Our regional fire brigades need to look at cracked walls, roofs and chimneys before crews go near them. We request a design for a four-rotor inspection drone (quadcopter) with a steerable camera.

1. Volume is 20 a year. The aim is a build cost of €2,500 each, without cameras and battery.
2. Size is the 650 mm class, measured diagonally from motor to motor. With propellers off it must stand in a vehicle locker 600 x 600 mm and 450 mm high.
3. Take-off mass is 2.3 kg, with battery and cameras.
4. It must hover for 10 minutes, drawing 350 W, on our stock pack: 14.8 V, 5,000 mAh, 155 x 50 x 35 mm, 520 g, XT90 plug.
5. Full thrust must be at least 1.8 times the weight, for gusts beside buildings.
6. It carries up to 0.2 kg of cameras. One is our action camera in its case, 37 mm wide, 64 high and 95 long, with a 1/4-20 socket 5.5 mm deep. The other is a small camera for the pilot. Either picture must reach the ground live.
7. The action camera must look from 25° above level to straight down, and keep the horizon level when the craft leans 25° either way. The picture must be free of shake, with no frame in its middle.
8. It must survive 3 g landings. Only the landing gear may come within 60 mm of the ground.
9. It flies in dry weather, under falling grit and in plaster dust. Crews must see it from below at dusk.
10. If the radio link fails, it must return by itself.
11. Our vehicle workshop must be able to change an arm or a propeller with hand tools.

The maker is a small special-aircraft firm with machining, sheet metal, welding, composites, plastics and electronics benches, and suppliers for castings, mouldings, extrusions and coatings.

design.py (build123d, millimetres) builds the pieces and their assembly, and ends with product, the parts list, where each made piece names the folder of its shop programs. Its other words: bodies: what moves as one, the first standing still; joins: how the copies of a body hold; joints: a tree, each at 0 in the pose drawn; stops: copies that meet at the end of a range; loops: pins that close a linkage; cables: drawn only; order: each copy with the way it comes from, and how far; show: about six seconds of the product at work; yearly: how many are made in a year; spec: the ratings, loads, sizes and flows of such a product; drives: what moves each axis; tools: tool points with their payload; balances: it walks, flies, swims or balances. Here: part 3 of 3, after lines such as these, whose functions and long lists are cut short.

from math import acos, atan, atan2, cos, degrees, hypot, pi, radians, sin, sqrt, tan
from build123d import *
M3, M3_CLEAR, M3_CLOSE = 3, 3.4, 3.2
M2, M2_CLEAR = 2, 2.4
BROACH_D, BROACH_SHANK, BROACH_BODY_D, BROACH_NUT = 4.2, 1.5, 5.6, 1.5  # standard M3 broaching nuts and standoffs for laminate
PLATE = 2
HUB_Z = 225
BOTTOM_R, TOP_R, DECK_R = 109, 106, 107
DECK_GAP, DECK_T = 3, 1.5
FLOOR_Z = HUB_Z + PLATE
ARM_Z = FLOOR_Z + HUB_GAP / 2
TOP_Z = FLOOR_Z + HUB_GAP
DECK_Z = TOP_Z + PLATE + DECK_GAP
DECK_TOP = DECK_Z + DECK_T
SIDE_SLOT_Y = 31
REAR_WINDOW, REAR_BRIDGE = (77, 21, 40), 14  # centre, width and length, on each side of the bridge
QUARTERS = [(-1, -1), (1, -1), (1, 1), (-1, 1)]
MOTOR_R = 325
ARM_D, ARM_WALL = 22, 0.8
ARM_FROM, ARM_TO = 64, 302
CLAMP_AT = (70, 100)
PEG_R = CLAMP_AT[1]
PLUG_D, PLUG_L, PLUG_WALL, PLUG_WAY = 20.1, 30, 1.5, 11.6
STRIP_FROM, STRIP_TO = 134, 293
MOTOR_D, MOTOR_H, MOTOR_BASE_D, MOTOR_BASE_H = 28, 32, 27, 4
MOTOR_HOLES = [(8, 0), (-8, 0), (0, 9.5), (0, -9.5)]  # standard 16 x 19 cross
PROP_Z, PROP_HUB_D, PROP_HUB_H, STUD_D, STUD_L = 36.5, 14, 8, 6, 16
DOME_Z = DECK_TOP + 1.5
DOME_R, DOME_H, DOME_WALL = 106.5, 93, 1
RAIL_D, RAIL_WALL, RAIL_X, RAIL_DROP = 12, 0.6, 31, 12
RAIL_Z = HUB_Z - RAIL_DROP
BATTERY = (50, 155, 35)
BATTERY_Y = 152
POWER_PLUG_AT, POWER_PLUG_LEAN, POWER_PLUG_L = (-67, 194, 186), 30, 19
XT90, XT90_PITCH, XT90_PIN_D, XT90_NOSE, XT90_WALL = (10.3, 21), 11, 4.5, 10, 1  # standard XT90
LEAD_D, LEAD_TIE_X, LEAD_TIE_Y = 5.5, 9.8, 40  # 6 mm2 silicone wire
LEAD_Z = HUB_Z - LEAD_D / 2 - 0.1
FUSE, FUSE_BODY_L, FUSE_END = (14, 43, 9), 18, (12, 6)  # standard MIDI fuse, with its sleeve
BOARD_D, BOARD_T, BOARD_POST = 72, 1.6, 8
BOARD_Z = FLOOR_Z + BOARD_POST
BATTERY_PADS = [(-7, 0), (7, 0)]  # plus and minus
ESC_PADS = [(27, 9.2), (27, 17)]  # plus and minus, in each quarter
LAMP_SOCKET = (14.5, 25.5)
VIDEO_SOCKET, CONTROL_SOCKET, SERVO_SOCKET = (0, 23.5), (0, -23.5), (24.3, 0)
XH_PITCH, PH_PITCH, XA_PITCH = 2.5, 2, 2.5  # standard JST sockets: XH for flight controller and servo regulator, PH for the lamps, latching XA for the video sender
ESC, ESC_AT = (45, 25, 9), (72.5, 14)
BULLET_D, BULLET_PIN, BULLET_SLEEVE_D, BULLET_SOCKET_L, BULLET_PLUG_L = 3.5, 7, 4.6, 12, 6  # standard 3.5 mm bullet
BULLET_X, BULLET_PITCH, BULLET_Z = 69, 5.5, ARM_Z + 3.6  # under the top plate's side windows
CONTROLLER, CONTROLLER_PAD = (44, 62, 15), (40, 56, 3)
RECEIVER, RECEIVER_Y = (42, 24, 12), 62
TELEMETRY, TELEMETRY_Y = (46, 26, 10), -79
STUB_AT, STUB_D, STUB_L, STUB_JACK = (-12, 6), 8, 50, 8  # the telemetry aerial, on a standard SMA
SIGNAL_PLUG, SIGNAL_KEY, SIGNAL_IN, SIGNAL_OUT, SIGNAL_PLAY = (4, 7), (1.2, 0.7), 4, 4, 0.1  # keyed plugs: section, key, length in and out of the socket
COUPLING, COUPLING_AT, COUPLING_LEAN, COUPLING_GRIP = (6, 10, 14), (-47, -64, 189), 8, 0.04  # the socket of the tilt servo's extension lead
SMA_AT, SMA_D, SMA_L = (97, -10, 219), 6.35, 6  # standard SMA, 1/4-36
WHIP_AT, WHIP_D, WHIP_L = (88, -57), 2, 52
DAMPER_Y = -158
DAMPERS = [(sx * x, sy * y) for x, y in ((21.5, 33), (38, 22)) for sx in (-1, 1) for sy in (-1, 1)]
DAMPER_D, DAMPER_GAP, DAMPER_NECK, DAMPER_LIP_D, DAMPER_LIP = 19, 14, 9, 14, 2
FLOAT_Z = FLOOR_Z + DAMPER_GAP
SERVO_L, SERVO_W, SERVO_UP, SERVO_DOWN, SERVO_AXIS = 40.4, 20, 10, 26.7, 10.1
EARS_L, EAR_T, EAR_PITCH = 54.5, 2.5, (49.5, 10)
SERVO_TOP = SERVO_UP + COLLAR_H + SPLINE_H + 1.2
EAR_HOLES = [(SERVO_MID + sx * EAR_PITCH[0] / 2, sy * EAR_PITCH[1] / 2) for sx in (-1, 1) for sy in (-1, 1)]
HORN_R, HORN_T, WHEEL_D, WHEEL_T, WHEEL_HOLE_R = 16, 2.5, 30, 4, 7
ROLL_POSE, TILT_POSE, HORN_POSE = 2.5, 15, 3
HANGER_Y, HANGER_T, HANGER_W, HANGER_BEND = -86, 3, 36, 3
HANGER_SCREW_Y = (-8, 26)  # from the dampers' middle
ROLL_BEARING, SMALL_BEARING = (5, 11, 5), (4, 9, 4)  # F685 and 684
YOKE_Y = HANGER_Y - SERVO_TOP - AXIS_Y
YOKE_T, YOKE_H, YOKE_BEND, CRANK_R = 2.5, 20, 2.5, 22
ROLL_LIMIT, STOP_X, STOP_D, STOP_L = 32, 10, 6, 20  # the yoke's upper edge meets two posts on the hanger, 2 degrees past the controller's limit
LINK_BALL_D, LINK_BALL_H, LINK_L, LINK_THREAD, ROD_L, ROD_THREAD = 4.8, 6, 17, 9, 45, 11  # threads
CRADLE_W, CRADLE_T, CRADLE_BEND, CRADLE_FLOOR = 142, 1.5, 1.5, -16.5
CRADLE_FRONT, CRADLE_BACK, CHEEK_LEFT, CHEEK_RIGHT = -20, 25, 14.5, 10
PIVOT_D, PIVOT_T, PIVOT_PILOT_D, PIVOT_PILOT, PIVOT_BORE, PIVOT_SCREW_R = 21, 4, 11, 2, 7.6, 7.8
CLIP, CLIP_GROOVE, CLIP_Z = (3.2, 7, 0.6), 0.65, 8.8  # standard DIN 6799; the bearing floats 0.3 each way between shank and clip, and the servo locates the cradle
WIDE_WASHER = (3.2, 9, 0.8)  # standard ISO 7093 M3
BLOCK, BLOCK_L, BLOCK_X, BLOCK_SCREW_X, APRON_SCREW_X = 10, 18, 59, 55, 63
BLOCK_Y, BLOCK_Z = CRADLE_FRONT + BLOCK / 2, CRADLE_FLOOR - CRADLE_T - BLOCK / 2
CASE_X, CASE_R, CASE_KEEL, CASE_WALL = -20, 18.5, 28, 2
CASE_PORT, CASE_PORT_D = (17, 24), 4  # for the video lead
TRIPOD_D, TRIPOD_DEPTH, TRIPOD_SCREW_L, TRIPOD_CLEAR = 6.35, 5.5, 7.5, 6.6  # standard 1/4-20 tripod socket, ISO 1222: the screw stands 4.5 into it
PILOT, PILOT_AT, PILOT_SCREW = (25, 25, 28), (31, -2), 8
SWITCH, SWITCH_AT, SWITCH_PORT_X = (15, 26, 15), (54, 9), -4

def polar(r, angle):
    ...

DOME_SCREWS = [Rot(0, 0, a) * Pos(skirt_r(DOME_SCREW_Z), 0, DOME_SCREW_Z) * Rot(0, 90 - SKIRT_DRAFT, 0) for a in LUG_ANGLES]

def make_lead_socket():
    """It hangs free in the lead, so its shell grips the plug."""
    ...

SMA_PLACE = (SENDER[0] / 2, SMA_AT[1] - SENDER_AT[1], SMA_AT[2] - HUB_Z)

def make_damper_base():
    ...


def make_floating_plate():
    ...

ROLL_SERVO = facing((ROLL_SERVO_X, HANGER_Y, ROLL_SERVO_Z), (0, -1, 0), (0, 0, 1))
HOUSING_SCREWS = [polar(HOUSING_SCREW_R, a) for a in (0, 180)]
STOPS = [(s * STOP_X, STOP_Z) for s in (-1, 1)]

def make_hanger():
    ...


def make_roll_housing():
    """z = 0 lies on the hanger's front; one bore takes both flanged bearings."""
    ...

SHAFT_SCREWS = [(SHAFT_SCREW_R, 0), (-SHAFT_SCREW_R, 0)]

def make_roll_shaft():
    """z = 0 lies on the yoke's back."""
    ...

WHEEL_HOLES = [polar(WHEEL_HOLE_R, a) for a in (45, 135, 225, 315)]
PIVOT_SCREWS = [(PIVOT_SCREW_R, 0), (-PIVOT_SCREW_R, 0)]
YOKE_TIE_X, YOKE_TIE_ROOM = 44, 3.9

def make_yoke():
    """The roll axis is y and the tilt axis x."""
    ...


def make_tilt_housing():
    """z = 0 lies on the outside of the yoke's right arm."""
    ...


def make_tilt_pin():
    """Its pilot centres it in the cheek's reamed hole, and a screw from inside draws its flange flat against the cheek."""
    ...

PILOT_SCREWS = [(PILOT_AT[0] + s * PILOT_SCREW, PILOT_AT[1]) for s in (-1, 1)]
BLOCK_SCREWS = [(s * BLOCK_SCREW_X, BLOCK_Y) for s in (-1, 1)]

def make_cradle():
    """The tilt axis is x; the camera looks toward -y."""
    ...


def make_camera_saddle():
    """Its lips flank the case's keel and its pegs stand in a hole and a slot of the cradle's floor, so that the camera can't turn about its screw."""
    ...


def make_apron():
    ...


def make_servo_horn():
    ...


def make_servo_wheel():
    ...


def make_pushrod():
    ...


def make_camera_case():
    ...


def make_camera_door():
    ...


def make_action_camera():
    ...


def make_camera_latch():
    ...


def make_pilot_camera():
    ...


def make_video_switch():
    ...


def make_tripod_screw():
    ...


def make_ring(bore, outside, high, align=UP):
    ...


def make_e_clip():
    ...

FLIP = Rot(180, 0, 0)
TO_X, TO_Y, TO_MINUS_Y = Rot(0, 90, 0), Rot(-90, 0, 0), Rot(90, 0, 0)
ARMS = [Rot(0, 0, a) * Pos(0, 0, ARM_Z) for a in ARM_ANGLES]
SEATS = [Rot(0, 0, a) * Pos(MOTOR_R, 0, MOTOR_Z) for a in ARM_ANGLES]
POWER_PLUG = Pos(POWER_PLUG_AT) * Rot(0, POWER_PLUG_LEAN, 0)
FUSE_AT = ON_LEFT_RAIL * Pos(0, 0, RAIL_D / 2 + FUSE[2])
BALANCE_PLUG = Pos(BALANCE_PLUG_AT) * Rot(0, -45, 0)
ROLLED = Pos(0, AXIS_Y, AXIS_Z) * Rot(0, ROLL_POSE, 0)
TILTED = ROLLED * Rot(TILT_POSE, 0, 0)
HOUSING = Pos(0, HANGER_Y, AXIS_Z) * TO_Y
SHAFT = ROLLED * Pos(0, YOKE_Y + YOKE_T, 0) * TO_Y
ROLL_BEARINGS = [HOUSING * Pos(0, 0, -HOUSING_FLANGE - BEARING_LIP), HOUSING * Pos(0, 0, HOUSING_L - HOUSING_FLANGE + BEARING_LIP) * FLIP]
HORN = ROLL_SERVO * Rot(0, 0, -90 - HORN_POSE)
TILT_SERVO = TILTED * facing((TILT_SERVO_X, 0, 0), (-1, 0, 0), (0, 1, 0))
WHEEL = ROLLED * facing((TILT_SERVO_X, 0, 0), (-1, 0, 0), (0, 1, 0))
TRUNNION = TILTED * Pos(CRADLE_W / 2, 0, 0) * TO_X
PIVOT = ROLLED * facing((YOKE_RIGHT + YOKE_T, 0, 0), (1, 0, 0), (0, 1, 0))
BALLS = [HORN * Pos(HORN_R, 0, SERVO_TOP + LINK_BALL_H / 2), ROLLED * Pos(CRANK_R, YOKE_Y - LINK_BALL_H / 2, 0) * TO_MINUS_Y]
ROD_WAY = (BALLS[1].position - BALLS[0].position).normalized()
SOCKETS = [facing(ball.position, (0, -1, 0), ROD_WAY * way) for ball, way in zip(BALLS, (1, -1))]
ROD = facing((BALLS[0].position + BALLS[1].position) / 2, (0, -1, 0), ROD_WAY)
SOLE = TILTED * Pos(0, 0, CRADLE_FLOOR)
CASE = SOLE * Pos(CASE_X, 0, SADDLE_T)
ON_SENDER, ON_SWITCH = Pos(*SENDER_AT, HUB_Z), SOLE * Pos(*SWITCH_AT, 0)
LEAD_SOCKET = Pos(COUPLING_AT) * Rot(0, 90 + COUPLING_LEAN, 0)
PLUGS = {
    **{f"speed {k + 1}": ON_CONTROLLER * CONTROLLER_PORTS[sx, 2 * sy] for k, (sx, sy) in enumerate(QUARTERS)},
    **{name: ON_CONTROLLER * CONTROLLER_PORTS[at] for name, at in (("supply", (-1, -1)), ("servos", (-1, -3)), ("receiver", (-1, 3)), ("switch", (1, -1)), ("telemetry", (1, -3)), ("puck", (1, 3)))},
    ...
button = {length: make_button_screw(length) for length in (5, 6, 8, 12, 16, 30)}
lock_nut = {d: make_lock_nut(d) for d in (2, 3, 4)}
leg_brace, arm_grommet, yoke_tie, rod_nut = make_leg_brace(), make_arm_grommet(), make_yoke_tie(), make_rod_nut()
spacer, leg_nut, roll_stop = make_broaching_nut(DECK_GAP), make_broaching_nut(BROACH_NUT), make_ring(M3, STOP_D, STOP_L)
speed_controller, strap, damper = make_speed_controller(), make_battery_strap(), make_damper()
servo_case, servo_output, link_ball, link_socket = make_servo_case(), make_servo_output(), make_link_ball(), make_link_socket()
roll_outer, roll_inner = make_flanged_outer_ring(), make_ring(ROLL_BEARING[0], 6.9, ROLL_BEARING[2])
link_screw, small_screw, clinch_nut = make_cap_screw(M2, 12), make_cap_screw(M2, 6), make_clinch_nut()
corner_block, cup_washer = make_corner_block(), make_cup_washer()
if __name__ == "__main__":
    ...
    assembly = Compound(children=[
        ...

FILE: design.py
        LEAD_SOCKET * Pos(0, 0, -COUPLING[2]) * make_lead_socket(),  # Lead socket-1
        Pos(0, DAMPER_Y, HUB_Z) * make_damper_base(),  # Damper base-1
        *[Pos(x, DAMPER_Y + y, FLOOR_Z + DAMPER_GAP / 2) * damper for x, y in DAMPERS],  # Damper
        Pos(0, DAMPER_Y, FLOAT_Z) * make_floating_plate(),  # Floating plate-1
        Pos(0, 0, 0) * make_hanger(),  # Hanger-1
        *[Pos(0, DAMPER_Y + y, FLOAT_Z + PLATE + 1.5) * button[12] for y in HANGER_SCREW_Y],  # Hanger screw
        *[Pos(0, DAMPER_Y + y, FLOAT_Z - HANGER_T) * FLIP * lock_nut[3] for y in HANGER_SCREW_Y],  # Hanger nut
        *[Pos(x, HANGER_Y, z) * TO_MINUS_Y * roll_stop for x, z in STOPS],  # Roll stop
        *[Pos(x, HANGER_Y + HANGER_T, z) * TO_Y * button[12] for x, z in STOPS],  # Stop screw
        HOUSING * make_roll_housing(),  # Roll housing-1
        *[HOUSING * Pos(x, y, HANGER_T) * button[8] for x, y in HOUSING_SCREWS],  # Housing screw
        *[at * roll_outer for at in ROLL_BEARINGS],  # Roll bearing outer
        *[at * roll_inner for at in ROLL_BEARINGS],  # Roll bearing inner
        SHAFT * make_roll_shaft(),  # Roll shaft-1
        ROLL_BEARINGS[1] * FLIP * make_ring(4.1, 6.8, 1.5),  # Roll washer-1
        ROLL_BEARINGS[1] * FLIP * Pos(0, 0, 1.5) * lock_nut[4],  # Roll nut-1
        ROLLED * make_yoke(),  # Yoke-1
        *[SHAFT * Pos(x, y, -YOKE_T) * FLIP * button[8] for x, y in SHAFT_SCREWS],  # Yoke screw
        *[at * servo_case for at in (ROLL_SERVO, TILT_SERVO)],  # Servo case
        *[at * servo_output for at in (HORN, WHEEL)],  # Servo output
        *[ROLL_SERVO * Pos(x, y, EAR_T) * button[6] for x, y in EAR_HOLES],  # Servo screw
        *[TILT_SERVO * Pos(x, y, 0) * FLIP * button[6] for x, y in EAR_HOLES],  # Servo screw
        *[TILT_SERVO * Pos(x, y, EAR_T + CRADLE_T) * clinch_nut for x, y in EAR_HOLES],  # Clinch nut
        HORN * make_servo_horn(),  # Servo horn-1
        WHEEL * make_servo_wheel(),  # Servo wheel-1
        *[at * Pos(0, 0, SERVO_TOP) * button[6] for at in (HORN, WHEEL)],  # Horn screw
        *[WHEEL * Pos(x, y, SERVO_TOP + YOKE_T) * button[6] for x, y in WHEEL_HOLES],  # Wheel screw
        *[at * link_ball for at in BALLS],  # Link ball
        *[at * link_socket for at in SOCKETS],  # Link socket
        *[at * Pos(0, 0, LINK_BALL_H / 2) * link_screw for at in BALLS],  # Link screw
        *[at * Pos(0, 0, -LINK_BALL_H / 2 - t) * FLIP * lock_nut[2] for at, t in zip(BALLS, (HORN_T, YOKE_T))],  # Link nut
        *[at * Pos(LINK_L, 0, 0) * TO_X * rod_nut for at in SOCKETS],  # Rod nut
        *[ROLLED * Pos(s * YOKE_TIE_X, YOKE_Y + YOKE_T / 2, 0) * Rot(0, 0, 90) * yoke_tie for s in (-1, 1)],  # Yoke tie
        ROD * make_pushrod(),  # Pushrod-1
        PIVOT * make_tilt_housing(),  # Tilt housing-1
        *[PIVOT * Pos(x, y, PIVOT_T) * small_screw for x, y in PIVOT_SCREWS],  # Pivot screw
        PIVOT * make_ring(5.7, *SMALL_BEARING[1:]),  # Tilt bearing outer-1
        PIVOT * make_ring(SMALL_BEARING[0], 5.6, SMALL_BEARING[2]),  # Tilt bearing inner-1
        TRUNNION * make_tilt_pin(),  # Tilt pin-1
        TRUNNION * Pos(0, 0, CLIP_Z) * make_e_clip(),  # Tilt clip-1
        TRUNNION * Pos(0, 0, -CRADLE_T) * FLIP * make_ring(*WIDE_WASHER),  # Tilt washer-1
        TRUNNION * Pos(0, 0, -CRADLE_T - WIDE_WASHER[2]) * FLIP * button[5],  # Tilt screw-1
        TILTED * make_cradle(),  # Cradle-1
        *[TILTED * Pos(s * BLOCK_X, BLOCK_Y, BLOCK_Z) * Rot(0, 0, 90 - 90 * s) * corner_block for s in (-1, 1)],  # Corner block
        *[SOLE * Pos(x, y, 0) * cup_washer for x, y in BLOCK_SCREWS],  # Cup washer
        *[Pos(0, DAMPER_Y + y, FLOAT_Z + PLATE) * cup_washer for y in HANGER_SCREW_Y],  # Cup washer
        *[SOLE * Pos(x, y, 1.5) * button[12] for x, y in BLOCK_SCREWS],  # Block screw
        TILTED * Pos(0, CRADLE_FRONT, BLOCK_Z) * TO_MINUS_Y * make_apron(),  # Apron-1
        *[TILTED * Pos(s * APRON_SCREW_X, CRADLE_FRONT - PLATE, BLOCK_Z) * TO_MINUS_Y * button[8] for s in (-1, 1)],  # Apron screw
        SOLE * Pos(CASE_X, 0, 0) * make_camera_saddle(),  # Camera saddle-1
        CASE * make_camera_case(),  # Camera case-1
        CASE * make_camera_door(),  # Camera door-1
        CASE * make_camera_latch(),  # Camera latch-1
        CASE * make_action_camera(),  # Action camera-1
        SOLE * Pos(CASE_X, 0, -CRADLE_T) * FLIP * make_tripod_screw(),  # Tripod screw-1
        SOLE * Pos(*PILOT_AT, 0) * make_pilot_camera(),  # Pilot camera-1
        *[SOLE * Pos(x, y, -CRADLE_T) * FLIP * small_screw for x, y in PILOT_SCREWS],  # Pilot screw
        ON_SWITCH * make_video_switch(),  # Video switch-1
    ])


# ---------------------------------------------------------------- product

def copies(name, *numbers):
    return [f"{name}-{n}" for n in numbers]


def every(name, count, first=1):
    return copies(name, *range(first, first + count))


def made(folder, material, finish):
    return {"folder": folder, "material": material, "finish": finish}


def bought(name, finish, material=None, grams=None, **more):
    return {"bought": name, "finish": finish, **({"material": material, "grams": grams} if material else {}), **more}


def thread(male, d, pitch, start, end, **more):
    return {"male": male, "d": d, "pitch": pitch, "from": list(start), "to": list(end), **more}


def point(place, *at):
    return list((place * Pos(*at)).position) if at else list(place.position)


def way(place, *direction):
    return list((place * Pos(*direction)).position - place.position)


def put(names, direction=None, travel=30, **more):
    names = [names] if isinstance(names, str) else names
    return {"put": names, **({"from": list(direction), "travel": travel} if direction else {}), **more}


def group(name, *steps):
    return {"group": name, "steps": list(steps)}


def lead(d, colour, *stops):
    """A cable through stops: a point, or (point, direction), or (body, point, direction)."""
    full = [("frame", s, None) if not hasattr(s[0], "__len__") else ("frame", *s) if len(s) == 2 else s for s in stops]
    spots = [Vector(*s[1]) for s in full]
    through = []
    for k, (body, at, direction) in enumerate(full):
        before, after = spots[k] - spots[max(k - 1, 0)], spots[min(k + 1, len(spots) - 1)] - spots[k]
        heading = Vector(*direction) if direction else sum((v.normalized() for v in (before, after) if v.length), Vector())
        through.append([body, [round(v, 2) for v in at], [round(v, 3) for v in heading.normalized()]])
    return {"d": d, "finish": f"{colour} plastic", "through": through}


def ribbon(d, apart, *stops, colours=("red", "black"), pads=None):
    """Cores side by side. Where they start on a board, pads is the step from the second core's pad to the first one's."""
    cores, step = [lead(d, colour, *stops) for colour in colours], Vector(*apart).normalized() * 1.1 * d
    for k, core in enumerate(cores):
        for n, stop in enumerate(core["through"]):
            stop[1] = [round(v, 2) for v in Vector(*stop[1]) + (Vector(*pads) if pads and n == 0 else step) * ((len(cores) - 1) / 2 - k)]
    return cores


LAMINATE, ALLOY, SHEET = "phenolic laminate", "aluminium 6061-T6", "aluminium 5052-H32"
BLACK, BLACK_ANODISED, BRIGHT, STEEL, RED = "black plastic", "black anodised", "plain aluminium", "stainless steel", "#d9202c paint"
MOTOR = "closed brushless outrunner motor 2216 with sealed bearings, 700 KV, 0.22 ohm, 250 W, 18 A, with knurled M6 propeller adapter of either hand"
SERVO = "metal-gear servo 40 x 20 with ball-raced output, 140 degrees, 0.85 N m at 5 V"
CAMERA = "action camera with battery, in its clear case with a port for the video lead"
LINK = "ball link M2, 4.8 mm ball"
AERIAL = "cloverleaf aerial 5.8 GHz in its cover, SMA"
ROLL_BEARING_NAME = "flanged ball bearing F685ZZ 5 x 11 x 5"
X, Y, Z, MX, MY, MZ = (1, 0, 0), (0, 1, 0), (0, 0, 1), (-1, 0, 0), (0, -1, 0), (0, 0, -1)
ROTORS = ["rotor front right", "rotor front left", "rotor rear left", "rotor rear right"]
PROPELLERS = ["Propeller CCW-1", "Propeller CW-1", "Propeller CCW-2", "Propeller CW-2"]
BELLS = ["Motor bell-1", "Left-hand bell-1", "Motor bell-2", "Left-hand bell-2"]
SPINNERS = ["Spinner nut-1", "Left-hand spinner nut-1", "Spinner nut-2", "Left-hand spinner nut-2"]
PLUG_COPY = dict(zip(PLUGS, every("Signal plug", len(PLUGS))))
BOARD_TOP = BOARD_Z + BOARD_T
CONTROL_Z = DECK_TOP + CONTROLLER_PAD[2] + CONTROLLER[2] / 2


def button_screw(length, finish="blackened steel"):
    return bought(f"ISO7380 M3x{length}", finish)


def into(plug):
    """A lead's last stop, at the back of a signal plug."""
    return point(PLUGS[plug], 0, 0, SIGNAL_OUT), way(PLUGS[plug], *MZ)


def out_of(plug):
    return point(PLUGS[plug], 0, 0, SIGNAL_OUT), way(PLUGS[plug], *Z)


def plug_in(*plugs):
    return [put(PLUG_COPY[plug], way(PLUGS[plug], *Z), SIGNAL_IN + 1) for plug in plugs]


def quarter_cables(k):
    """Supply, signal, motor leads and lamp lead of one arm."""
    sx, sy = QUARTERS[k]
    arm, side = ARMS[k], sx * sy
    at = lambda x, y, z: (sx * x, sy * y, z)
    inner, outer, mid = ESC_AT[0] - ESC[0] / 2, ESC_AT[0] + ESC[0] / 2, FLOOR_Z + ESC[2] / 2
    leads = [lead(2.6, colour, (at(x, y, BOARD_TOP + 1.4), at(1, 0, 0)), (at(x + 8, y, BOARD_TOP + 1.6), at(1, 0, 0)), (at(inner, y + 1, mid + 1.5), at(1, 0, -0.3)))
             for (x, y), colour in zip(ESC_PADS, ("red", "black"))]
    leads.append(lead(1.3, "white", out_of(f"speed {k + 1}"), (at(52, 10, DECK_Z), at(0.2, -0.3, -1)), (at(54, 4, FLOOR_Z + ESC[2]), MZ)))
    for n, (across, high, colour) in enumerate(((-2.9, 3, "blue"), (-2.9, 5.7, "black"), (2.9, 3, "red"))):
        y, z = ESC_AT[1] + (1 - n) * BULLET_PITCH, BULLET_Z
        leads.append(lead(2.6, "black", (at(outer, y, mid - 1.5), at(1, 0, 0)), (at(outer + 8, y, mid + 6), Z), (at(outer, y, z), at(-1, 0, 0)), (at(BULLET_X + BULLET_SOCKET_L, y, z), at(-1, 0, 0))))
        leads.append(lead(2.6, colour, (at(BULLET_X - BULLET_PLUG_L, y, z), at(-1, 0, 0)), (at(48, y, z), at(-1, 0, 0)), (at(37 - 3 * n, 30 - n, z), at(0, 1, 0)),
                          *[(point(arm, r, side * across * wider, high), way(arm, 1, 0, 0)) for r, wider in ((ARM_FROM, 1), (PEG_R, 1.6), (ARM_TO - PLUG_L, 1), (ARM_TO, 1))],
                          (point(arm, MOTOR_R - MOTOR_BASE_D / 2, side * (n - 1) * 2.9, 3.6), way(arm, 1, 0, 0))))
    return leads + ribbon(1.2, way(arm, 0, 1, 0), (at(*LAMP_SOCKET, BOARD_TOP), Z), (at(LAMP_SOCKET[0] + 3, LAMP_SOCKET[1] + 12, ARM_Z + 8), at(0.3, 1, 0)),
                        *[(point(arm, r, side * 21, -6), way(arm, 1, 0, 0)) for r in (CLAMP_AT[0], PEG_R + 3)],
                        (point(arm, STRIP_FROM, 0, -ARM_D / 2 - 1), way(arm, 1, -0.3 * side, 0.2)), pads=(-PH_PITCH, 0))


def battery_cables():
    """Battery > plug and socket > fuse, in the red lead and tied to the rail with the black one > tie > board."""
    rear, up, leads = BATTERY_Y + BATTERY[1] / 2, way(POWER_PLUG, *Z), []
    on_rail = lambda x, y, z=0: point(FUSE_AT, x, y, z - FUSE_END[1] / 2)
    for s, colour, (x, y) in zip((-1, 1), ("red", "black"), BATTERY_PADS):
        z, pole = 177 + 3 * s, s * XT90_PITCH / 2
        leads.append(lead(LEAD_D, colour, ((-8, rear, z), Y), ((-24, rear + 16, z), MX), ((-44, rear, z - 9), (-0.6, -1, -0.6)),
                          ((-63, rear - 25 + pole, 159 + s), (-1, -0.9, 0)), (point(POWER_PLUG, 0, pole, -POWER_PLUG_L), way(POWER_PLUG, -0.5, -0.3, 1))))
        from_socket = (point(POWER_PLUG, 0, pole, POWER_PLUG_L), up)
        to_board = [((x, REAR_WINDOW[0], LEAD_Z), MY), ((x, LEAD_TIE_Y, LEAD_Z), MY), ((x, y + 17, LEAD_Z - 4), MY), ((x, y, BOARD_Z), Z)]
        if colour == "red":
            leads += [lead(LEAD_D, colour, from_socket, (on_rail(-13, 36, -5), (1, -0.2, 0.6)), (on_rail(0, FUSE[1] / 2), MY)),
                      lead(LEAD_D, colour, (on_rail(0, -FUSE[1] / 2), MY), ((-22, BOTTOM_R + 1, LEAD_Z - 0.5), (0.6, -1, -0.1)), *to_board)]
        else:
            beside = (FUSE[0] + LEAD_D) / 2 + 0.1
            leads.append(lead(LEAD_D, colour, from_socket, (on_rail(-9, 44, -1), (1, -0.4, 0.4)), (on_rail(beside, FUSE[1] / 2), MY), (on_rail(beside, -FUSE_BODY_L / 2), MY),
                              ((-9, BOTTOM_R + 3, LEAD_Z - 0.5), (0.6, -1, -0.1)), *to_board))
    leads.append(lead(2.5, "red", ((8, rear, 180), Y), ((8, rear + 10, 168), MZ), (point(BALANCE_PLUG, 0, 0, 3.7), way(BALANCE_PLUG, *MZ))))
    return leads

def mount_cables():
    on = lambda body, place, at, to: (body, point(place, *at), way(place, *to))
    switch_top = CRADLE_FLOOR + SWITCH[2]

    def over_yoke(s, x, high):
        """Over the rear edge of the cradle's floor, a loop that keeps over 20 mm of slack when the camera looks straight down, the tie on the yoke, and the start of the loop for the roll."""
        return [on("cradle", TILTED, (s * x, CRADLE_BACK + 3 + high, CRADLE_FLOOR + 4), (0, 0.4, -1)), on("yoke", ROLLED, (s * (x + 6), YOKE_Y - 28, -30), (0.3 * s, 1, 0)),
                on("yoke", ROLLED, (s * (YOKE_TIE_X + 14), YOKE_Y - 7, 8 + high), (-0.4 * s, 0.6, 0.7)), on("yoke", ROLLED, (s * YOKE_TIE_X, YOKE_Y + YOKE_T / 2, YOKE_H / 2 + high), (-s, 0, 0)),
                on("yoke", ROLLED, (s * 34, YOKE_Y + 14, YOKE_H / 2 + high - 2), (-0.2 * s, 1, -0.4))]

    def from_switch(y):
        return [on("cradle", TILTED, (SWITCH_AT[0], y, switch_top), Z), on("cradle", TILTED, (SWITCH_AT[0] - 10, y + 2, switch_top + 8), (-1, 0.3, 0))]

    def through_hub(s):
        return [((s * 76, -SIDE_SLOT_Y, HUB_Z), Z), ((s * 70, -SIDE_SLOT_Y, TOP_Z), (-0.3 * s, 0, 1))]

    return [
        lead(1.5, "orange", (point(ROLL_SERVO, SERVO_AXIS, 0, 4 - SERVO_DOWN), Z), ((12, -66, ARM_Z + 2), (1, 0, 0.5)), ((29, -66, TOP_Z), (0.6, 0.1, 1)), ((31, -60, DECK_TOP + 4), (-0.5, 0.5, 0.7)), into("roll")),
        lead(2, "red", on("cradle", TILT_SERVO, (SERVO_AXIS, 0, 4 - SERVO_DOWN), X), *over_yoke(-1, 44, 1.1), ((-26, -62, 156), (0.3, 1, 0.3)), ((-28, -58, 178), (-0.3, -0.3, 1)), into("extension")),
        lead(2, "red", (point(LEAD_SOCKET, 0, 0, -COUPLING[2]), way(LEAD_SOCKET, *MZ)), ((-69, -60, 202), (0, 0.4, 1)), ((-70, -46, 215), (-0.2, 1, 0.3)), *through_hub(-1),
             ((-56, -48, DECK_TOP + 6), (1, -1, 0.1)), into("tilt")),
        lead(2, "black", on("cradle", CASE, (CASE_R - CASE_WALL - 3, *CASE_PORT), X), ("cradle", *into("action camera"))),
        lead(1.5, "black", on("cradle", SOLE, (PILOT_AT[0], PILOT_AT[1] + PILOT[1] / 2, 19), Y), on("cradle", SOLE, (38, 16, 19), X), on("cradle", SOLE, (46, 8, 19), (0.2, -1, 0)),
             on("cradle", SOLE, (49, -9, 19), MY), on("cradle", SOLE, (50, -15, 13), MZ), ("cradle", *into("pilot camera"))),
        lead(2, "black", *from_switch(SWITCH_AT[1] + 7), *over_yoke(1, 33, 1.1), ((28, -62, 152), (0, 1, 0.3)), ((32, -44, 180), (0.2, 0.5, 1)), ((42, -19, 207), (0.5, 0.8, 0.6)), into("video")),
        lead(1.5, "grey", *from_switch(SWITCH_AT[1] + 10), *over_yoke(1, 36, 3), ((32, -62, 154), (0.2, 1, 0.3)), ((40, -47, 180), (0.6, 0.5, 1)), ((62, -33, 200), (1, 0.3, 0.8)), *through_hub(1),
             ((52, -12, CONTROL_Z + 4), (-1, 0.6, 0)), into("switch")),
    ]


def hub_cables():
    crown = DOME_Z + DOME_H
    service_loop = [((*polar(52, a), crown - 32 - 0.13 * (a - 120)), (*polar(1, a + 90), -0.14)) for a in range(120, 361, 60)]  # the dome can be laid beside the craft
    return [
        *ribbon(1.4, Y, ((*CONTROL_SOCKET, BOARD_TOP), Z), ((-8, -20, TOP_Z - 6), (-1, 0.4, 0.5)), ((-27, -12, TOP_Z - 1), (-1, 0.2, 0.6)),
                ((-35, -10, DECK_TOP + 4), (0, 0.2, 1)), into("supply"), colours=("red", "white", "black"), pads=(XH_PITCH, 0)),
        *ribbon(1.6, (0, -1, -1), ((*SERVO_SOCKET, BOARD_TOP), Z), ((28, -10, TOP_Z - 2), (0.3, -0.6, 1)), ((32, -22, DECK_TOP + 2), (0.1, -1, 0.3)),
                ((33, -41, DECK_TOP + 5), MY), into("servo supply"), pads=(0, -XH_PITCH)),
        *ribbon(1.4, (-1, -1, 0), ((*VIDEO_SOCKET, BOARD_TOP), Z), ((6, 36, ARM_Z + 9), (0.3, 1, 0)), ((14, 63, HUB_Z + 1), MZ), ((12, 47, RAIL_Z - 2), (0, -1, -0.2)),
                ((13, 20, RAIL_Z - 7), (0.2, -1, -0.2)), ((RAIL_X, 3, RAIL_Z - 10), X), into("video supply"), pads=(-XA_PITCH, 0)),
        lead(2.5, "black", ((0, 0, crown), MZ), ((0, 0, crown - 5), MZ), ((6, 26, crown - 24), (-0.1, 1, -0.3)), *service_loop, ((42, 19, CONTROL_Z + 5), (-0.8, 0.4, -0.6)), into("puck")),
        *ribbon(1.2, Z, out_of("servos"), ((-40, -36, DECK_TOP + 9), MY), into("servo signals"), colours=("orange", "white", "black")),
        *ribbon(1.2, Z, out_of("receiver"), ((-42, 42, DECK_TOP + 9), Y), into("at receiver"), colours=("black", "red", "white")),
        lead(2.5, "green", out_of("telemetry"), ((48, -50, DECK_TOP + 9), MY), into("at telemetry")),
        lead(1.2, "grey", ((RECEIVER[0] / 2, RECEIVER_Y, DECK_TOP + 6), X), ((66, 10, DECK_TOP + 8), MY), ((76, -26, DECK_Z), (0.1, -0.3, -1)),
             ((80, -32, TOP_Z - 4), (0.5, -0.5, -1)), ((*WHIP_AT, FLOOR_Z + 3), MZ)),
    ]


def arm_steps(k):
    n, out = k + 1, way(ARMS[k], 1, 0, 0)
    motor = [f"Motor {part}-{n}" for part in ("base", "stator", "winding", "shaft", "can")] + [BELLS[k]] + every("Motor bearing", 2, 2 * k + 1)
    return group(f"arm {n}", put(f"Arm-{n}"), put(f"Peg sleeve-{n}", Z), put(f"Tip plug-{n}", out, 35), put(f"Motor seat-{n}", out, 35), put(f"Tip pin-{n}", Z), put(motor, Z, 20),
                 put(every("Motor screw", 4, 4 * k + 1), MZ, 15), put(f"Lamp strip-{n}", MZ, 15), put(f"Arm grommet-{n}", way(ARMS[k], *MX), 10))


def gear_steps(n):
    """One side's rail, legs and skid."""
    return group(f"gear {n}", put(f"Rail-{n}"), put(f"Leg-{n}", MY, 140), put(f"Leg-{n + 2}", Y, 160), put(f"Skid-{n}", MY, 230),
                 put(copies("Skid pin", n, n + 2), X if n == 1 else MX, 20), put(f"Skid plug-{n}", MY, 15), put(f"Skid plug-{n + 2}", Y, 15))


CRADLE_UP, CRADLE_DOWN, CRADLE_AHEAD = way(TILTED, *Z), way(TILTED, *MZ), way(TILTED, *MY)
RIGHT, LEFT = way(ROLLED, *X), way(ROLLED, *MX)

product = {
    "name": "Fire-brigade inspection quadcopter",
    "yearly": 20,
    "pieces": {
        "Bottom plate": made("bottom_plate", LAMINATE, "#34383a plastic"),
        "Top plate": made("top_plate", LAMINATE, "#34383a plastic"),
        "Deck": made("deck", LAMINATE, BLACK),
        "Arm clamp": made("arm_clamp", ALLOY, BLACK_ANODISED),
        "Arm": made("arm", ALLOY, RED),
        "Peg sleeve": made("peg_sleeve", "PA6", "white plastic"),
        "Tip plug": made("tip_plug", "PA12", BLACK),
        "Motor seat": made("motor_seat", ALLOY, BRIGHT),
        "Spinner nut": made("spinner_nut", ALLOY, "polished aluminium"),
        "Left-hand spinner nut": made("left_hand_spinner_nut", ALLOY, "polished aluminium"),
        "Dome": made("dome", "ASA", "#d9202c plastic"),
        "Dome lug": made("dome_lug", "PA12", BLACK),
        "Leg": made("leg", "PA6-GF30", "#3a4247 plastic"),
        "Leg brace": made("leg_brace", LAMINATE, BLACK),
        "Skid": made("skid", ALLOY, BRIGHT),
        "Rail": made("rail", ALLOY, BLACK_ANODISED),
        "Rail clamp": made("rail_clamp", ALLOY, BLACK_ANODISED),
        "Battery tray": made("battery_tray", LAMINATE, BLACK),
        "Battery pad": made("battery_pad", "rubber EPDM", "black rubber"),
        "Controller pad": made("controller_pad", "foam", "grey foam"),
        "Distribution board": made("distribution_board", "FR4", BLACK),
        "Damper base": made("damper_base", LAMINATE, BLACK),
        "Floating plate": made("floating_plate", LAMINATE, BLACK),
        "Hanger": made("hanger", SHEET, BLACK_ANODISED),
        "Roll housing": made("roll_housing", ALLOY, BLACK_ANODISED),
        "Roll shaft": made("roll_shaft", "aluminium 7075-T6", BRIGHT),
        "Yoke": made("yoke", SHEET, BLACK_ANODISED),
        "Pushrod": made("pushrod", "stainless steel 304", STEEL),
        "Tilt housing": made("tilt_housing", ALLOY, BRIGHT),
        "Tilt pin": made("tilt_pin", "stainless steel 303", STEEL),
        "Cradle": made("cradle", SHEET, BLACK_ANODISED),
        "Camera saddle": made("camera_saddle", "PA12", BLACK),
        "Corner block": made("corner_block", ALLOY, BLACK_ANODISED),
        "Apron": made("apron", LAMINATE, BLACK),
        "Motor base": bought(MOTOR, BLACK_ANODISED, "aluminium", 8, threads=[thread(False, M3, 0.5, (x, y, 0), (x, y, MOTOR_BASE_H)) for x, y in MOTOR_HOLES]),
        "Motor stator": bought(MOTOR, "grey paint", "silicon steel", 19),
        "Motor winding": bought(MOTOR, "copper", "copper", 14),
        "Motor bearing": bought(MOTOR, STEEL, "steel", 1),
        "Motor shaft": bought(MOTOR, STEEL, "steel", 3),
        "Motor can": bought(MOTOR, "#1c242b paint", "steel and magnets", 24),
        "Motor bell": bought(MOTOR, BLACK_ANODISED, "aluminium", 6.4, threads=[thread(True, STUD_D, 1, (0, 0, PROP_Z), (0, 0, PROP_Z + STUD_L))]),
        "Left-hand bell": bought(MOTOR, BLACK_ANODISED, "aluminium", 6.4, threads=[thread(True, STUD_D, 1, (0, 0, PROP_Z), (0, 0, PROP_Z + STUD_L), left=True)]),
        "Propeller CCW": bought("propeller 11 x 3.8 inch, anticlockwise, 6 mm bore", "#c9cbc6 plastic", "PA6-GF30", 13),
        "Propeller CW": bought("propeller 11 x 3.8 inch, clockwise, 6 mm bore", "#c9cbc6 plastic", "PA6-GF30", 13),
        "Lamp strip": bought("self-adhesive LED strip 12 V 0.7 W, nine lamps", "#f4ead2 plastic", "polyimide and silicone", 3),
        "Dome trim": bought("edge trim U-profile for 1 mm sheet, 665 long", "black rubber", "rubber EPDM", 12),
        "Positioning puck": bought("satellite receiver with compass, 5 V 0.3 W", "#e6e9ee plastic", "ABS", 21),
        "Skid plug": bought("tube end plug for a 6 mm bore", "black rubber", "TPE", 0.2),
        "Rail cap": bought("soft cap for 12 mm tube", "black rubber", "TPE", 0.8),
        "Battery": bought("LiPo battery 14.8 V 5000 mAh, 4S, 125 A, with balance lead, low-voltage protection by the flight controller", "#23282c plastic", "lithium-polymer cells", 520),
        "Battery strap": bought("hook-and-loop battery strap 20 x 250", "black fabric", "fabric", 4, flexible=True),
        "Power plug": bought("XT90 plug 90 A, on the battery's leads", "#d5d8d6 plastic", "PA6", 7),
        "Power socket": bought("XT90 socket 90 A, on the craft's leads", "#d5d8d6 plastic", "PA6", 7),
        "Bullet plug": bought("bullet plug 3.5 mm, 40 A, sleeved", BLACK, "brass", 0.5),
        "Bullet socket": bought("bullet socket 3.5 mm, 40 A, sleeved", BLACK, "brass", 0.6),
        "Signal plug": bought("keyed crimp plug, 3 A a contact", "white plastic", "PA6", 0.2),
        "Lead socket": bought("keyed crimp socket for a lead, 3 A a contact", "white plastic", "PA6", 0.6),
        "Main fuse": bought("MIDI fuse 80 A 32 V, bolted into the lead and sleeved", BLACK, "copper and PA66", 7),
        "Arm grommet": bought("open grommet for 22 mm tube", "black rubber", "TPE", 0.5),
        **{name: bought("cable tie 3.6 x 100, nylon, 180 N", BLACK, "pa66", 0.4, flexible=True) for name in ("Lead tie", "Fuse tie", "Yoke tie")},
        "Balance plug": bought("JST-XH plug, five poles, on the balance lead", "white plastic", "PA6", 0.5),
        "Speed controller": bought("brushless speed controller 30 A, 4S, opto", BLACK, "circuit board in sleeve", 22),
        "Controller tie": bought("cable tie 3.6 x 200, nylon, 180 N", BLACK, "pa66", 1, flexible=True),
        "Sender tie": bought("cable tie 3.6 x 200, nylon, 180 N", BLACK, "pa66", 1, flexible=True),
        "Video sender": bought("video transmitter 5.8 GHz, 12 V 3 W", BLACK_ANODISED, "aluminium", 38,
                               threads=[thread(True, SMA_D, 0.706, SMA_PLACE, (SMA_PLACE[0] + SMA_L + 3, *SMA_PLACE[1:]))]),
        "Aerial plug": bought(AERIAL, "brass", "brass", 3, threads=[thread(False, SMA_D, 0.706, (3.5, 0, 0), (SMA_L + 3, 0, 0))]),
        "Video aerial": bought(AERIAL, "#dcdde6 plastic", "PC", 9),
        "Whip aerial": bought("receiver aerial 2.4 GHz in its tube", "#c4d0e0 plastic", "PA6", 1),
        "Flight controller": bought("flight controller with gyroscopes, accelerometers and barometer, 5 V 1.5 W", "grey plastic", "ABS", 35),
        "Receiver": bought("radio receiver 2.4 GHz, 5 V 0.3 W", BLACK, "ABS", 10),
        "Telemetry radio": bought("telemetry radio 868 MHz, 5 V 0.5 W", "blue plastic", "ABS", 12,
                                  threads=[thread(True, SMA_D, 0.706, (*STUB_AT, TELEMETRY[2]), (*STUB_AT, TELEMETRY[2] + STUB_JACK))]),
        "Telemetry aerial": bought("helical stub aerial 868 MHz, SMA", "black rubber", "brass and TPE", 5, threads=[thread(False, SMA_D, 0.706, (0, 0, -SMA_L), (0, 0, 0))]),
        "Servo regulator": bought("regulator for two servos, 14.8 V to 5 V 5 A, short-circuit proof", BLACK, "circuit board in sleeve", 10),
        "Damper": bought("rubber damper ball 19 mm for 9 mm holes", "#4a5256 rubber", "silicone", 2.5),
        "Servo case": bought(SERVO, BLACK, "pa6, glass-filled", 53.8),
        "Servo output": bought(SERVO, "brass", "brass", 1.2, threads=[thread(False, M3, 0.5, (0, 0, SERVO_TOP - 1.2), (0, 0, SERVO_TOP - 7.2))]),
        "Servo horn": bought("servo horn, two arms, 25 teeth", BRIGHT, "aluminium", 2),
        "Servo wheel": bought("servo wheel 30 mm, 25 teeth", "white paint", "aluminium", 7, threads=[thread(False, M3, 0.5, (x, y, SERVO_TOP), (x, y, SERVO_TOP - WHEEL_T)) for x, y in WHEEL_HOLES]),
        "Link ball": bought(LINK, STEEL, "steel", 0.4),
        "Link socket": bought(LINK, BLACK, "PA6", 0.4, threads=[thread(False, M2, 0.4, (LINK_L, 0, 0), (LINK_L - LINK_THREAD, 0, 0))]),
        "Roll bearing outer": bought(ROLL_BEARING_NAME, STEEL, "steel", 1.5),
        "Roll bearing inner": bought(ROLL_BEARING_NAME, STEEL, "steel", 0.7),
        "Roll washer": bought("spacer washer 4 x 6.8 x 1.5", STEEL, "stainless steel", 0.3),
        "Tilt bearing outer": bought("BEARING 684", STEEL),
        "Tilt bearing inner": bought("BEARING 684", STEEL),
        "Tilt washer": bought("large or penny washer ISO7093 M3, 9 x 0.8, zinc steel", "zinc steel", "steel", 0.35),
        "Roll stop": bought("aluminium round spacer M3 x 20, threaded, outside 6", BLACK_ANODISED, "aluminium", 1.21, threads=[thread(False, M3, 0.5, (0, 0, 0), (0, 0, STOP_L))]),
        "Camera case": bought(CAMERA, "clear", "PC", 45, threads=[thread(False, TRIPOD_D, 1.27, (0, 0, 0), (0, 0, TRIPOD_DEPTH))]),
        "Camera door": bought(CAMERA, "clear", "PC", 14),
        "Camera latch": bought(CAMERA, "#f2de1c plastic", "PC", 2),
        "Action camera": bought(CAMERA, BLACK, "ABS", 90),
        "Tripod screw": bought("camera screw 1/4-20 x 7.5", STEEL, "stainless steel", 4, threads=[thread(True, TRIPOD_D, 1.27, (0, 0, 0), (0, 0, -TRIPOD_SCREW_L))]),
        "Pilot camera": bought("board camera in a case, 12 V 1 W", "#18222e plastic", "ABS", 18, threads=[thread(False, M2, 0.4, (s * PILOT_SCREW, 0, 0), (s * PILOT_SCREW, 0, 6)) for s in (-1, 1)]),
        "Video switch": bought("two-channel video switch, 12 V 0.2 W", "#34383a plastic", "ABS", 6),
        "Dome washer": bought("rubber washer M3 x 7 x 0.5", "black rubber", "rubber EPDM", 0.02),
        "Cup washer": bought("finishing washer M3, anodised", RED, "aluminium", 0.2),
        **{name: bought(kind, STEEL, "stainless steel", grams, threads=[thread(False, M3, 0.5, (0, 0, high), (0, 0, -BROACH_SHANK))]) for name, kind, high, grams in (
            ("Deck spacer", "broaching standoff M3 x 3 for laminate, knurled shank", DECK_GAP, 0.5), ("Leg nut", "broaching nut M3 for laminate, knurled shank", BROACH_NUT, 0.3))},
        "Board standoff": bought("aluminium board post M3 x 8, tapped through", BRIGHT, "aluminium", 0.42,
                                 threads=[thread(False, M3, 0.5, (0, 0, z), (0, 0, BOARD_POST / 2)) for z in (0, BOARD_POST)]),
        "Tip pin": bought("slotted spring pin ISO 8752 2 x 22", STEEL, "spring steel", 0.3, flexible=True),
        "Skid pin": bought("slotted spring pin ISO 8752 2 x 14", STEEL, "spring steel", 0.2, flexible=True),
        "Lug insert": bought("INSERT M3x4", "brass"),
        "Lug screw": bought("TAPPING 2.2x6.5", STEEL),
        "Tilt clip": bought("DIN6799 3.2", "blackened steel"),
        "Clinch nut": bought("CLINCH M3", STEEL),
        "Peg bolt": bought("ISO4762 M3x45", STEEL),
        "Link screw": bought("ISO4762 M2x12", STEEL),
        **{name: bought("ISO4762 M2x6", STEEL) for name in ("Pivot screw", "Pilot screw")},
        **{name: bought("ISO10511 M3", STEEL) for name in ("Peg nut", "Hanger nut")},
        "Link nut": bought("ISO10511 M2", STEEL),
        "Rod nut": bought("ISO4032 M2", STEEL),
        "Roll nut": bought("ISO10511 M4", STEEL),
        **{name: button_screw(5) for name in ("Board screw", "Tilt screw")},
        **{name: button_screw(6) for name in ("Dome screw", "Deck screw", "Standoff screw", "Servo screw", "Horn screw")},
        **{name: button_screw(6, STEEL) for name in ("Motor screw", "Wheel screw")},
        **{name: button_screw(8) for name in ("Rail clamp screw", "Housing screw", "Yoke screw", "Apron screw")},
        **{name: button_screw(12) for name in ("Stop screw", "Block screw", "Hanger screw")},
        "Pinch screw": button_screw(16),
        **{name: button_screw(30) for name in ("Clamp bolt", "Leg bolt")},
    },
    "bodies": {
        "frame": ["Bottom plate-1"],
        **{name: [f"Motor shaft-{k + 1}", f"Motor can-{k + 1}", BELLS[k], PROPELLERS[k], SPINNERS[k]] for k, name in enumerate(ROTORS)},
        "yoke": ["Yoke-1", "Roll shaft-1", "Roll washer-1", "Roll nut-1", *every("Roll bearing inner", 2), *every("Yoke screw", 2), "Servo output-2", "Servo wheel-1", "Horn screw-2",
                 *every("Wheel screw", 4), "Link ball-2", "Link screw-2", "Link nut-2", "Tilt housing-1", *every("Pivot screw", 2), "Tilt bearing outer-1", *every("Yoke tie", 2)],
        "horn": ["Servo output-1", "Servo horn-1", "Horn screw-1", "Link ball-1", "Link screw-1", "Link nut-1"],
        "pushrod": ["Pushrod-1", *every("Link socket", 2), *every("Rod nut", 2)],
        "cradle": ["Cradle-1", "Servo case-2", *every("Servo screw", 4, 5), *every("Clinch nut", 4), "Tilt pin-1", "Tilt clip-1", "Tilt washer-1", "Tilt screw-1", "Tilt bearing inner-1", *every("Corner block", 2),
                   *every("Cup washer", 2), *every("Block screw", 2), "Apron-1", *every("Apron screw", 2), "Camera case-1", "Camera door-1", "Camera latch-1", "Action camera-1",
                   "Tripod screw-1", "Pilot camera-1", *every("Pilot screw", 2), "Video switch-1", "Camera saddle-1", PLUG_COPY["pilot camera"], PLUG_COPY["action camera"]],
    },
    # Screws in metal threads that have no lock nut go in with medium thread locker, which isn't listed
    "joins": [
        *[[f"{a}-{n}", f"{b}-{n}", how] for n in range(1, 5) for a, b, how in (
            ("Tip plug", "Arm", "glue"), ("Motor seat", "Tip plug", "glue"), ("Tip pin", "Motor seat", "press"), ("Tip pin", "Arm", "press"),
            ("Peg sleeve", "Arm", "glue"), ("Lamp strip", "Arm", "glue"), ("Arm grommet", "Arm", "press"), ("Skid pin", "Leg", "press"))],
        *[[f"{a}-{n}", f"{b}-{2 - n % 2}", how] for n in range(1, 5) for a, b, how in (
            ("Leg", "Rail", "clamp"), ("Skid pin", "Skid", "press"), ("Skid plug", "Skid", "press"), ("Rail cap", "Rail", "press"))],
        *[[f"Rail clamp-{k + 1}", f"Rail-{k // 2 % 2 + 1}", "clamp"] for k in range(8)],
        *[[f"Damper-{n}", plate, "snap"] for n in range(1, 9) for plate in ("Damper base-1", "Floating plate-1")],
        *[[f"Lug insert-{n}", f"Dome lug-{n}", "press"] for n in range(1, 4)],  # knurled, and set in hot
        *[[name, "Cradle-1", "press"] for name in every("Clinch nut", 4)],  # clinched
        *[[f"{name}-{n}", plate, "press"] for name, plate in (("Leg nut", "Bottom plate-1"), ("Deck spacer", "Top plate-1")) for n in range(1, 9)],
        *[[name, "Bottom plate-1", "glue"] for name in (*every("Speed controller", 4), "Video sender-1")],  # double-sided tape, as on all the electronics
        ["Whip aerial-1", "Bottom plate-1", "glue"],
        *[[name, "Deck-1", "glue"] for name in ("Controller pad-1", "Servo regulator-1", "Receiver-1", "Telemetry radio-1")],
        ["Flight controller-1", "Controller pad-1", "glue"], ["Video switch-1", "Cradle-1", "glue"],
        ["Dome trim-1", "Dome-1", "glue"], ["Positioning puck-1", "Dome-1", "glue"], ["Battery pad-1", "Battery tray-1", "glue"],
        *[[strap, "Battery-1", "tie"] for strap in every("Battery strap", 2)],
        ["Controller tie-1", "Bottom plate-1", "tie"], ["Sender tie-1", "Video sender-1", "tie"], ["Lead tie-1", "Bottom plate-1", "tie"],
        ["Fuse tie-1", "Main fuse-1", "tie"], ["Fuse tie-1", "Rail-2", "tie"], *[[name, "Yoke-1", "tie"] for name in every("Yoke tie", 2)],
        *[[name, "Roll housing-1", "glue"] for name in every("Roll bearing outer", 2)],
        ["Tilt bearing outer-1", "Tilt housing-1", "glue"], ["Camera latch-1", "Camera case-1", "snap"],
        *[[f"Bullet plug-{n}", f"Bullet socket-{n}", "press"] for n in range(1, 13)], ["Power plug-1", "Power socket-1", "press"],  # their pins are split and sprung
        [PLUG_COPY["extension"], "Lead socket-1", "press"],
    ],
    "joints": [
        *[{"name": name, "type": "hinge", "on": "frame", "moves": name, "at": point(SEATS[k]), "axis": [0, 0, 1]} for k, name in enumerate(ROTORS)],
        {"name": "camera roll", "type": "hinge", "on": "frame", "moves": "yoke", "at": point(HOUSING), "axis": [0, 1, 0], "range": [-ROLL_LIMIT - ROLL_POSE, ROLL_LIMIT - ROLL_POSE]},
        # From 30 degrees above level to straight down
        {"name": "camera tilt", "type": "hinge", "on": "yoke", "moves": "cradle", "at": point(ROLLED), "axis": RIGHT, "range": [-30 - TILT_POSE, 90 - TILT_POSE]},
        {"name": "roll horn", "type": "hinge", "on": "frame", "moves": "horn", "at": point(HORN, 0, 0, SERVO_UP), "axis": [0, 1, 0]},
        # Both ends of the pushrod are ball links that work in one plane
        {"name": "roll link", "type": "hinge", "on": "horn", "moves": "pushrod", "at": point(BALLS[0]), "axis": [0, 1, 0]},
    ],
    "stops": [{"joint": "camera roll", "at": s * ROLL_LIMIT - ROLL_POSE, "between": ["Yoke-1", name]} for s, name in zip((1, -1), every("Roll stop", 2))],
    "loops": [{"between": ["pushrod", "yoke"], "at": point(BALLS[1]), "axis": [0, 1, 0]}],
    # Rotors: 0.0136 N m/A, and the rated torque is what hover at 2.92 kg takes; that the closed motors bear it through a whole flight is to be tested. Hover takes 6.4 N, 5550 rpm, 0.105 N m and 8 A.
    # Full throttle settles at 7900 rpm, 0.21 N m, 16 A and 12.9 N, for four twice the weight; 17.5 A on a fresh pack
    # The clockwise rotors have left-hand studs and nuts, so that on all four the propeller's drag tightens its nut
    # Roll: the servo's torque times crank over horn. Tilt: the servo's case turns with the cradle, and its wheel is fast to the yoke
    "drives": [
        *[{"joint": name, "by": [f"Motor stator-{k + 1}", f"Motor can-{k + 1}"], "rated": 0.12, "peak": 0.24, "speed": 47400} for k, name in enumerate(ROTORS)],
        {"joint": "camera roll", "by": ["Servo case-1", "Servo output-1"], "rated": 0.38, "peak": 1.15, "speed": 200},
        {"joint": "camera tilt", "by": ["Servo case-2", "Servo output-2"], "rated": 0.28, "peak": 0.85, "speed": 290},
    ],
    "tools": [{"on": "Cradle-1", "at": point(CASE, 0, -8, 30), "payload_kg": 0.2}],
    "balances": True,
    # Rail 14.8 V, 72 A peak: battery > XT90 plug (the isolator) > 80 A fuse > 6 mm2 leads > distribution board > four 30 A speed controllers > bullet plugs > three leads in each arm > motor, 18 A peak
    # Rail 5 V, 0.6 A, from the board's converter: flight controller, and through it receiver, telemetry radio and puck
    # Rail 5 V, 5 A, from the servo regulator, which the board feeds with 14.8 V through a 3 A fuse: the two servos and nothing else, 2 A each at stall, each on its own plug
    # Rail 12 V, 1 A, from the board: four lamp strips, video sender, and through its cable video switch and pilot camera
    # Signals: flight controller > each speed controller, the video switch, and by way of the regulator's sockets each servo; receiver, puck, telemetry and the battery's voltage > flight controller
    # The disarm switch on the transmitter stops the rotors
    # Servo, signal and video leads have three to six cores in one cable, and the plugs in the distribution board's sockets are left out
    "cables": [*[cable for k in range(4) for cable in quarter_cables(k)], *battery_cables(), *mount_cables(), *hub_cables()],
    "order": [
        put("Bottom plate-1"), put(every("Leg nut", 8), Z, 10),
        put(every("Board standoff", 4), Z), put(every("Standoff screw", 4), MZ, 10), put("Distribution board-1", Z), put(every("Board screw", 4), Z, 10),
        put(every("Speed controller", 4), Z), put("Video sender-1", X, 60), put(["Controller tie-1", "Sender tie-1", "Lead tie-1"], in_place="tied"), put("Whip aerial-1", Z, 60),
        put(every("Arm clamp", 8), Z),
        *[arm_steps(k) for k in range(4)], *[put(f"@arm {n}", Z, 40) for n in range(1, 5)],
        put(every("Bullet socket", 12), Z), *[put(every("Bullet plug", 3, 3 * k + 1), (-sx, 0, 0), BULLET_PIN + 1) for k, (sx, sy) in enumerate(QUARTERS)],
        group("top", put("Top plate-1"), put(every("Deck spacer", 8), Z, 10)),
        put(every("Arm clamp", 8, 9), Z), put(every("Clamp bolt", 8), MZ, 35), put("@top", Z), put(every("Clamp bolt", 8, 9), Z, 35), put(every("Peg bolt", 4), Z, 50), put(every("Peg nut", 4), MZ, 12),
        gear_steps(1), gear_steps(2), put("@gear 1", MZ, 40), put("@gear 2", MZ, 40), put(every("Leg brace", 2), MZ, 10), put(every("Leg bolt", 8), MZ, 35),
        group("deck", put("Deck-1"), put(every("Dome lug", 3), Z), put(every("Lug screw", 6), MZ, 10),
              *[put(f"Lug insert-{k + 1}", way(at, *Z), 10) for k, at in enumerate(DOME_SCREWS)],
              put(["Controller pad-1", "Servo regulator-1", "Receiver-1", "Telemetry radio-1"], Z), put("Flight controller-1", Z)),
        put("@deck", Z), put(every("Deck screw", 8), Z, 10), put("Telemetry aerial-1", Z, 10),
        put(["Aerial plug-1", "Video aerial-1"], X, 15),
        group("tray", put("Battery tray-1"), put(every("Rail clamp", 4, 5), Z), put(every("Rail clamp screw", 4, 5) + every("Pinch screw", 4, 5), MZ, 20), put("Battery pad-1", MZ)),
        put("@tray", Y, 150), put("Main fuse-1", Z), put("Fuse tie-1", in_place="tied"), put("Power socket-1", Y, 30),
        group("cradle", put("Cradle-1"), put(every("Clinch nut", 4), LEFT, 10), put(every("Corner block", 2), CRADLE_DOWN), put(every("Cup washer", 2), CRADLE_UP), put(every("Block screw", 2), CRADLE_UP),
              put(["Servo case-2", "Servo output-2"], RIGHT, 30), put(every("Servo screw", 4, 5), RIGHT, 40), put("Servo wheel-1", LEFT, 10),
              put("Apron-1", CRADLE_AHEAD), put(every("Apron screw", 2), CRADLE_AHEAD, 10)),
        group("mount", put("Hanger-1"), put("Roll housing-1", MY, 20), put(every("Housing screw", 2), Y, 10),
              put(["Roll bearing outer-1", "Roll bearing inner-1"], MY, 10), put(["Roll bearing outer-2", "Roll bearing inner-2"], Y, 10),
              put(["Servo case-1", "Servo output-1"], MY, 35), put(every("Servo screw", 4), MY, 10), put(every("Roll stop", 2), MY, 10), put(every("Stop screw", 2), Y, 14),
              # The lock nut is run down until the bearings have no end play
              put("Roll shaft-1", MY, 40), put("Roll washer-1", Y, 12), put("Roll nut-1", Y, 12), put("Yoke-1", MY, 20), put(every("Yoke screw", 2), MY, 10),
              put("Servo horn-1", MY, 10), put("Horn screw-1", MY, 10),
              group("pushrod", put("Pushrod-1"), put("Rod nut-1", list(-ROD_WAY), 12), put("Rod nut-2", list(ROD_WAY), 12),
                    put(["Link socket-1", "Link ball-1"], list(-ROD_WAY), 12), put(["Link socket-2", "Link ball-2"], list(ROD_WAY), 12)),
              put("@pushrod", MY, 10), put(every("Link screw", 2), MY, 15), put(every("Link nut", 2), Y, 4),
              put("@cradle", MY, 70), put(every("Wheel screw", 4) + ["Horn screw-2"], LEFT, 10),
              put("Tilt pin-1", RIGHT, 20), put("Tilt washer-1", LEFT, 8), put("Tilt screw-1", LEFT, 8),
              put("Tilt housing-1", RIGHT, 10), put(every("Pivot screw", 2), RIGHT, 10), put(["Tilt bearing outer-1", "Tilt bearing inner-1"], RIGHT, 10), put("Tilt clip-1", CRADLE_UP, 8),
              put(["Camera saddle-1", "Pilot camera-1", "Video switch-1"], CRADLE_UP), put(every("Pilot screw", 2), CRADLE_DOWN, 10), *plug_in("pilot camera", "action camera"),
              put(every("Yoke tie", 2), in_place="tied"),
              put("Floating plate-1", Z), put(every("Cup washer", 2, 3), Z, 10), put(every("Hanger screw", 2), Z, 15), put(every("Hanger nut", 2), MZ, 8),
              group("base", put("Damper base-1"), put(every("Rail clamp", 4), MZ), put(every("Rail clamp screw", 4) + every("Pinch screw", 4), Z, 20)),
              put(every("Damper", 8), MZ, 8), put("@base", MZ, 6)),
        put("@mount", MY, 140), put(every("Rail cap", 2), MY, 20), put(every("Rail cap", 2, 3), Y, 20),
        put(["Camera case-1", "Camera door-1", "Camera latch-1", "Action camera-1"], CRADLE_AHEAD, 100), put("Tripod screw-1", CRADLE_DOWN, 10),
        put("Lead socket-1", MZ), *plug_in(*[plug for plug in PLUGS if "camera" not in plug]),
        group("dome", put("Dome-1"), put("Dome trim-1", MZ, 10), put("Positioning puck-1", Z)),
        put("@dome", Z, 40), *[put(f"Dome {part}-{k + 1}", way(at, *Z), 10) for k, at in enumerate(DOME_SCREWS) for part in ("washer", "screw")],
        put(PROPELLERS, Z), put(SPINNERS, Z, 15),
        put("Battery-1", MZ), put(every("Battery strap", 2), in_place="threaded"),
        put("Power plug-1", way(POWER_PLUG, *MZ), XT90_NOSE + 2), put("Balance plug-1", Y, 60),
    ],
    "show": [{"move": {**{name: turns * (-1) ** k for k, name in enumerate(ROTORS)}, "camera roll": roll, "camera tilt": tilt}, "seconds": 1.2, "steady": True}
             for turns, roll, tilt in ((1080, -2.5, -20), (2160, 22, 10), (3240, -27, 10), (4320, -2.5, 75), (5400, 0, 0))],
    "spec": {"grams": 2300, "volts": 14.8, "watts": 350, "run_hours": 0.17,
             # Full thrust on a motor; what a landing at 3 g adds to the weight; a rotor's peak torque
             "loads": [{"on": "Motor base-1", "newtons": 14, "way": [0, 0, 1]}, {"on": "Top plate-1", "newtons": 50, "way": [0, 0, -1]}, {"joint": ROTORS[0], "newton_metres": 0.24}]},
}
